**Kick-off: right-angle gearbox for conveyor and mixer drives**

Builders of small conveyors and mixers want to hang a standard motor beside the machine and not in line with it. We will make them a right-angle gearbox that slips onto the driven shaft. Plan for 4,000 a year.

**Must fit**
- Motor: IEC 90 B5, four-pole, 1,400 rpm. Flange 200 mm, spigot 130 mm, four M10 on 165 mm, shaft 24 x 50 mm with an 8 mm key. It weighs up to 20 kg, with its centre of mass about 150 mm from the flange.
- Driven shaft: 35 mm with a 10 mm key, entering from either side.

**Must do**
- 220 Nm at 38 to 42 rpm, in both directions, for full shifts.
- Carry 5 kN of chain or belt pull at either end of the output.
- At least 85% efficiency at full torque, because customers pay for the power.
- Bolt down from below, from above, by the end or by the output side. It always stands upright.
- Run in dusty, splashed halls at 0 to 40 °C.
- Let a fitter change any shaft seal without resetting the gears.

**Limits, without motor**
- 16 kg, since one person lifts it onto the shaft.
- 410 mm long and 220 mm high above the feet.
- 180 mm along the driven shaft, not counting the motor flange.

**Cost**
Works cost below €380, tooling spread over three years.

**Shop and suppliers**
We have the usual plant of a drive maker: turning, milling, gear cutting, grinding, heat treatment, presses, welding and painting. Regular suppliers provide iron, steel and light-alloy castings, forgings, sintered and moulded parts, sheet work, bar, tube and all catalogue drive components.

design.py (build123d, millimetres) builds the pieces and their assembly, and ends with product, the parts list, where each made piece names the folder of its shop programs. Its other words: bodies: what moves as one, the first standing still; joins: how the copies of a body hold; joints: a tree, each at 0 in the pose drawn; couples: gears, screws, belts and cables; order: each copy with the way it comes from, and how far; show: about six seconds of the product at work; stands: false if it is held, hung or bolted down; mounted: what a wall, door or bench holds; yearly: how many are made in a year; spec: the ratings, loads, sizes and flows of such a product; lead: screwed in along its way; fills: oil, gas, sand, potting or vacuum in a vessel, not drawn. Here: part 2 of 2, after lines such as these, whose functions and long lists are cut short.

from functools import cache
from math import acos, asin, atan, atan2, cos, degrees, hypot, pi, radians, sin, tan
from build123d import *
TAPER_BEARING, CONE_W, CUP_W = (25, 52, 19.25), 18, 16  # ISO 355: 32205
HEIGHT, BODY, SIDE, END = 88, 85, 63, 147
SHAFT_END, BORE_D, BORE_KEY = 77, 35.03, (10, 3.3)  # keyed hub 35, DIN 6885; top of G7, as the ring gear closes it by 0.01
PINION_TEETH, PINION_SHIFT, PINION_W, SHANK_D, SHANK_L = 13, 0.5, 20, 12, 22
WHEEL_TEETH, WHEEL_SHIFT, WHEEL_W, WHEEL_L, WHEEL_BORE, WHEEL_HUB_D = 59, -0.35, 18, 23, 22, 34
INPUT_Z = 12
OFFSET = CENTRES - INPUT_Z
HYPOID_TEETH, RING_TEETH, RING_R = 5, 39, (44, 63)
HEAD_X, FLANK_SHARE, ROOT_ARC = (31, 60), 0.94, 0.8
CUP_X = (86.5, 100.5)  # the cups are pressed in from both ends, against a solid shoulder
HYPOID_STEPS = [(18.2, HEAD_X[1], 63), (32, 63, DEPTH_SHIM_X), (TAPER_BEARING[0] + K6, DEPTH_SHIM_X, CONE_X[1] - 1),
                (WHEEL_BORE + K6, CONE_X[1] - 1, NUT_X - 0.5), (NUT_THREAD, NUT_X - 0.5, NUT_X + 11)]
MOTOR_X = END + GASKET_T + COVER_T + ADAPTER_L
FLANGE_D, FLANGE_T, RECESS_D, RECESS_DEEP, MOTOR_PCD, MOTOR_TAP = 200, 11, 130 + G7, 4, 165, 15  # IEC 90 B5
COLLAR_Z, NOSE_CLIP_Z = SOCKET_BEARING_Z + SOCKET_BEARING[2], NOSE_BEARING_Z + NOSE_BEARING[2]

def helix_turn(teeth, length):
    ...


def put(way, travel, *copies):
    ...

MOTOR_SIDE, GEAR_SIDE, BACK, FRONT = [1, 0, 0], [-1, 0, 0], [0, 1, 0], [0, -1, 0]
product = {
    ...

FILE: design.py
    # Ring gear, wheel and cones go on at 120 C, below their temper; keys (P9) and dowels (m6) are tight by their tolerance alone
    "joins": [[copy, seat, "press"] for seat, copies in {
        "Input shaft-1": ["Helical pinion-1", "Socket bearing inner-1", "Nose bearing inner-1"],
        "Motor adapter-1": ["Input seal-1"],
        "Hypoid pinion-1": ["Taper bearing cone-1", "Taper bearing cone-2", "Helical wheel-1", "Wheel key-1"],
        "Hollow shaft-1": ["Ring gear-1", "Ring key-1", "Output bearing inner-1", "Output bearing inner-2"],
        "Housing-1": ["Taper bearing cup-1", "Taper bearing cup-2", "Output seal-1", "Dowel-1", "Dowel-2"],
        "Output cover-1": ["Output seal-2"]}.items() for copy in copies],
    "joints": [
        {"name": "input", "type": "hinge", "on": "frame", "moves": "input", "at": [MOTOR_X - COLLAR_Z, 0, HEIGHT + INPUT_Z], "axis": MOTOR_SIDE},
        {"name": "middle", "type": "hinge", "on": "frame", "moves": "middle", "at": [CUP_X[0], 0, HEIGHT - OFFSET], "axis": MOTOR_SIDE},
        {"name": "output", "type": "hinge", "on": "frame", "moves": "output", "at": [0, 0, HEIGHT], "axis": FRONT},
    ],
    "couples": [
        {"follows": "middle", "drive": "input", "ratio": -PINION_TEETH / WHEEL_TEETH, "between": ["Helical wheel-1", "Helical pinion-1"]},
        {"follows": "output", "drive": "middle", "ratio": HYPOID_TEETH / RING_TEETH, "between": ["Ring gear-1", "Hypoid pinion-1"]},
    ],
    "order": [
        {"put": ["Housing-1"]},
        {"put": ["Taper bearing cup-1"], "path": [[CUP_W / 2 - CUP_X[0], 0, 0], [0, 110, 0]]},  # drawn in by a bolt through the boss
        put(MOTOR_SIDE, 60, "Taper bearing cup-2"),
        {"group": "pinion unit", "steps": [
            {"put": ["Hypoid pinion-1"]}, *[put(MOTOR_SIDE, 100, piece) for piece in ("Pinion shim", "Taper bearing cone", "Cone spacer")]]},
        {"put": ["@pinion unit"], "path": [[-(HEAD_X[0] + HYPOID_STEPS[-1][2]) / 2, 0, 0], [0, 0, OFFSET], [0, 110, 0]]},
        put(MOTOR_SIDE, 60, "Taper bearing cone-2"), {"put": ["Wheel key-1"], "path": [[0, 6, 0], [50, 0, 0]]},
        put(MOTOR_SIDE, 50, "Helical wheel"), put(MOTOR_SIDE, 20, "Locknut"),
        {"group": "output unit", "steps": [
            {"put": ["Hollow shaft-1"]}, put([0, 0, -1], 20, "Ring key"), put(BACK, 80, "Ring gear"), put(BACK, 40, "Output spacer"),
            put(BACK, 40, "Output bearing inner-2", "Output bearing outer-2")]},
        put(BACK, 160, "@output unit"),
        {"group": "cover unit", "steps": [{"put": ["Output cover-1"]}, put(FRONT, 20, "O-ring")]},
        put(BACK, 40, "@cover unit"), put(BACK, 30, *[f"Output cover screw-{k}" for k in range(1, 9)]),
        put(FRONT, 40, "Output bearing inner-1", "Output bearing outer-1"),
        *[put(way, 40, f"Output {piece}-{k}") for piece in ("shim", "circlip", "seal") for k, way in ((1, FRONT), (2, BACK))],
        put(MOTOR_SIDE, 20, "Dowel-1", "Dowel-2"), put(MOTOR_SIDE, 20, "Cover gasket"), put(MOTOR_SIDE, 20, "Input cover"),
        put(MOTOR_SIDE, 50, *[f"Input cover screw-{k}" for k in range(1, 9)]),
        {"group": "input shaft unit", "steps": [
            {"put": ["Input shaft-1"]}, put(GEAR_SIDE, 30, "Helical pinion"),
            put(GEAR_SIDE, 70, "Nose bearing inner", "Nose bearing outer"), put(GEAR_SIDE, 60, "Nose circlip"),
            put(MOTOR_SIDE, 40, "Socket bearing inner", "Socket bearing outer"), put(MOTOR_SIDE, 20, "Socket circlip")]},
        {"group": "adapter unit", "steps": [
            {"put": ["Motor adapter-1"]}, put(MOTOR_SIDE, 170, "@input shaft unit"), put(MOTOR_SIDE, 20, "Hub circlip"),
            put(GEAR_SIDE, 50, "Input seal"), put(GEAR_SIDE, 70, "Adapter O-ring")]},
        {**put(MOTOR_SIDE, 70, "@adapter unit"), "lead": 360 / helix_turn(PINION_TEETH, 1), "at": [0, 0, HEIGHT + INPUT_Z]},
        *[{"put": [f"Adapter bolt-{k + 1}"], "path": [[26, 0, 0], [0, 60 if k < 2 else -60, 0]]} for k in range(4)],
        put(MOTOR_SIDE, 20, "Oil plug-2"), put(BACK, 20, "Oil plug-1", "Breather"),
    ],
    "show": [{"move": {"input": 180 * WHEEL_TEETH / PINION_TEETH * RING_TEETH / HYPOID_TEETH}, "seconds": 6, "steady": True}],
    # Feet down (B3). Motor up it takes 2.3 litres, upside down 1.75; in both the breather changes places with the drain plug.
    "fills": [{"in": "Housing-1", "of": "gear oil", "litres": 1.05}],
    "stands": False,
    "mounted": ["Housing-1"],
    "spec": {
        "mates": [["Motor adapter-1", "IEC 90 B5 input"], ["Input shaft-1", "keyed hub 24"], ["Hollow shaft-1", "keyed hub 35"]],
        "work": [{"drive": "input", "by": "motor", "out": "output", "travel": 10.17, "newtons": 250000, "rated": 10200}],
        "loads": [{"joint": "output", "newton_metres": 250},
                  {"on": "Hollow shaft-1", "newtons": 5700, "way": [0, 0, -1], "at": [0, -SHAFT_END, HEIGHT]}],
        "size": [HEIGHT + MOTOR_X, FLANGE_D, FLANGE_D], "grams": 13900,
    },
}
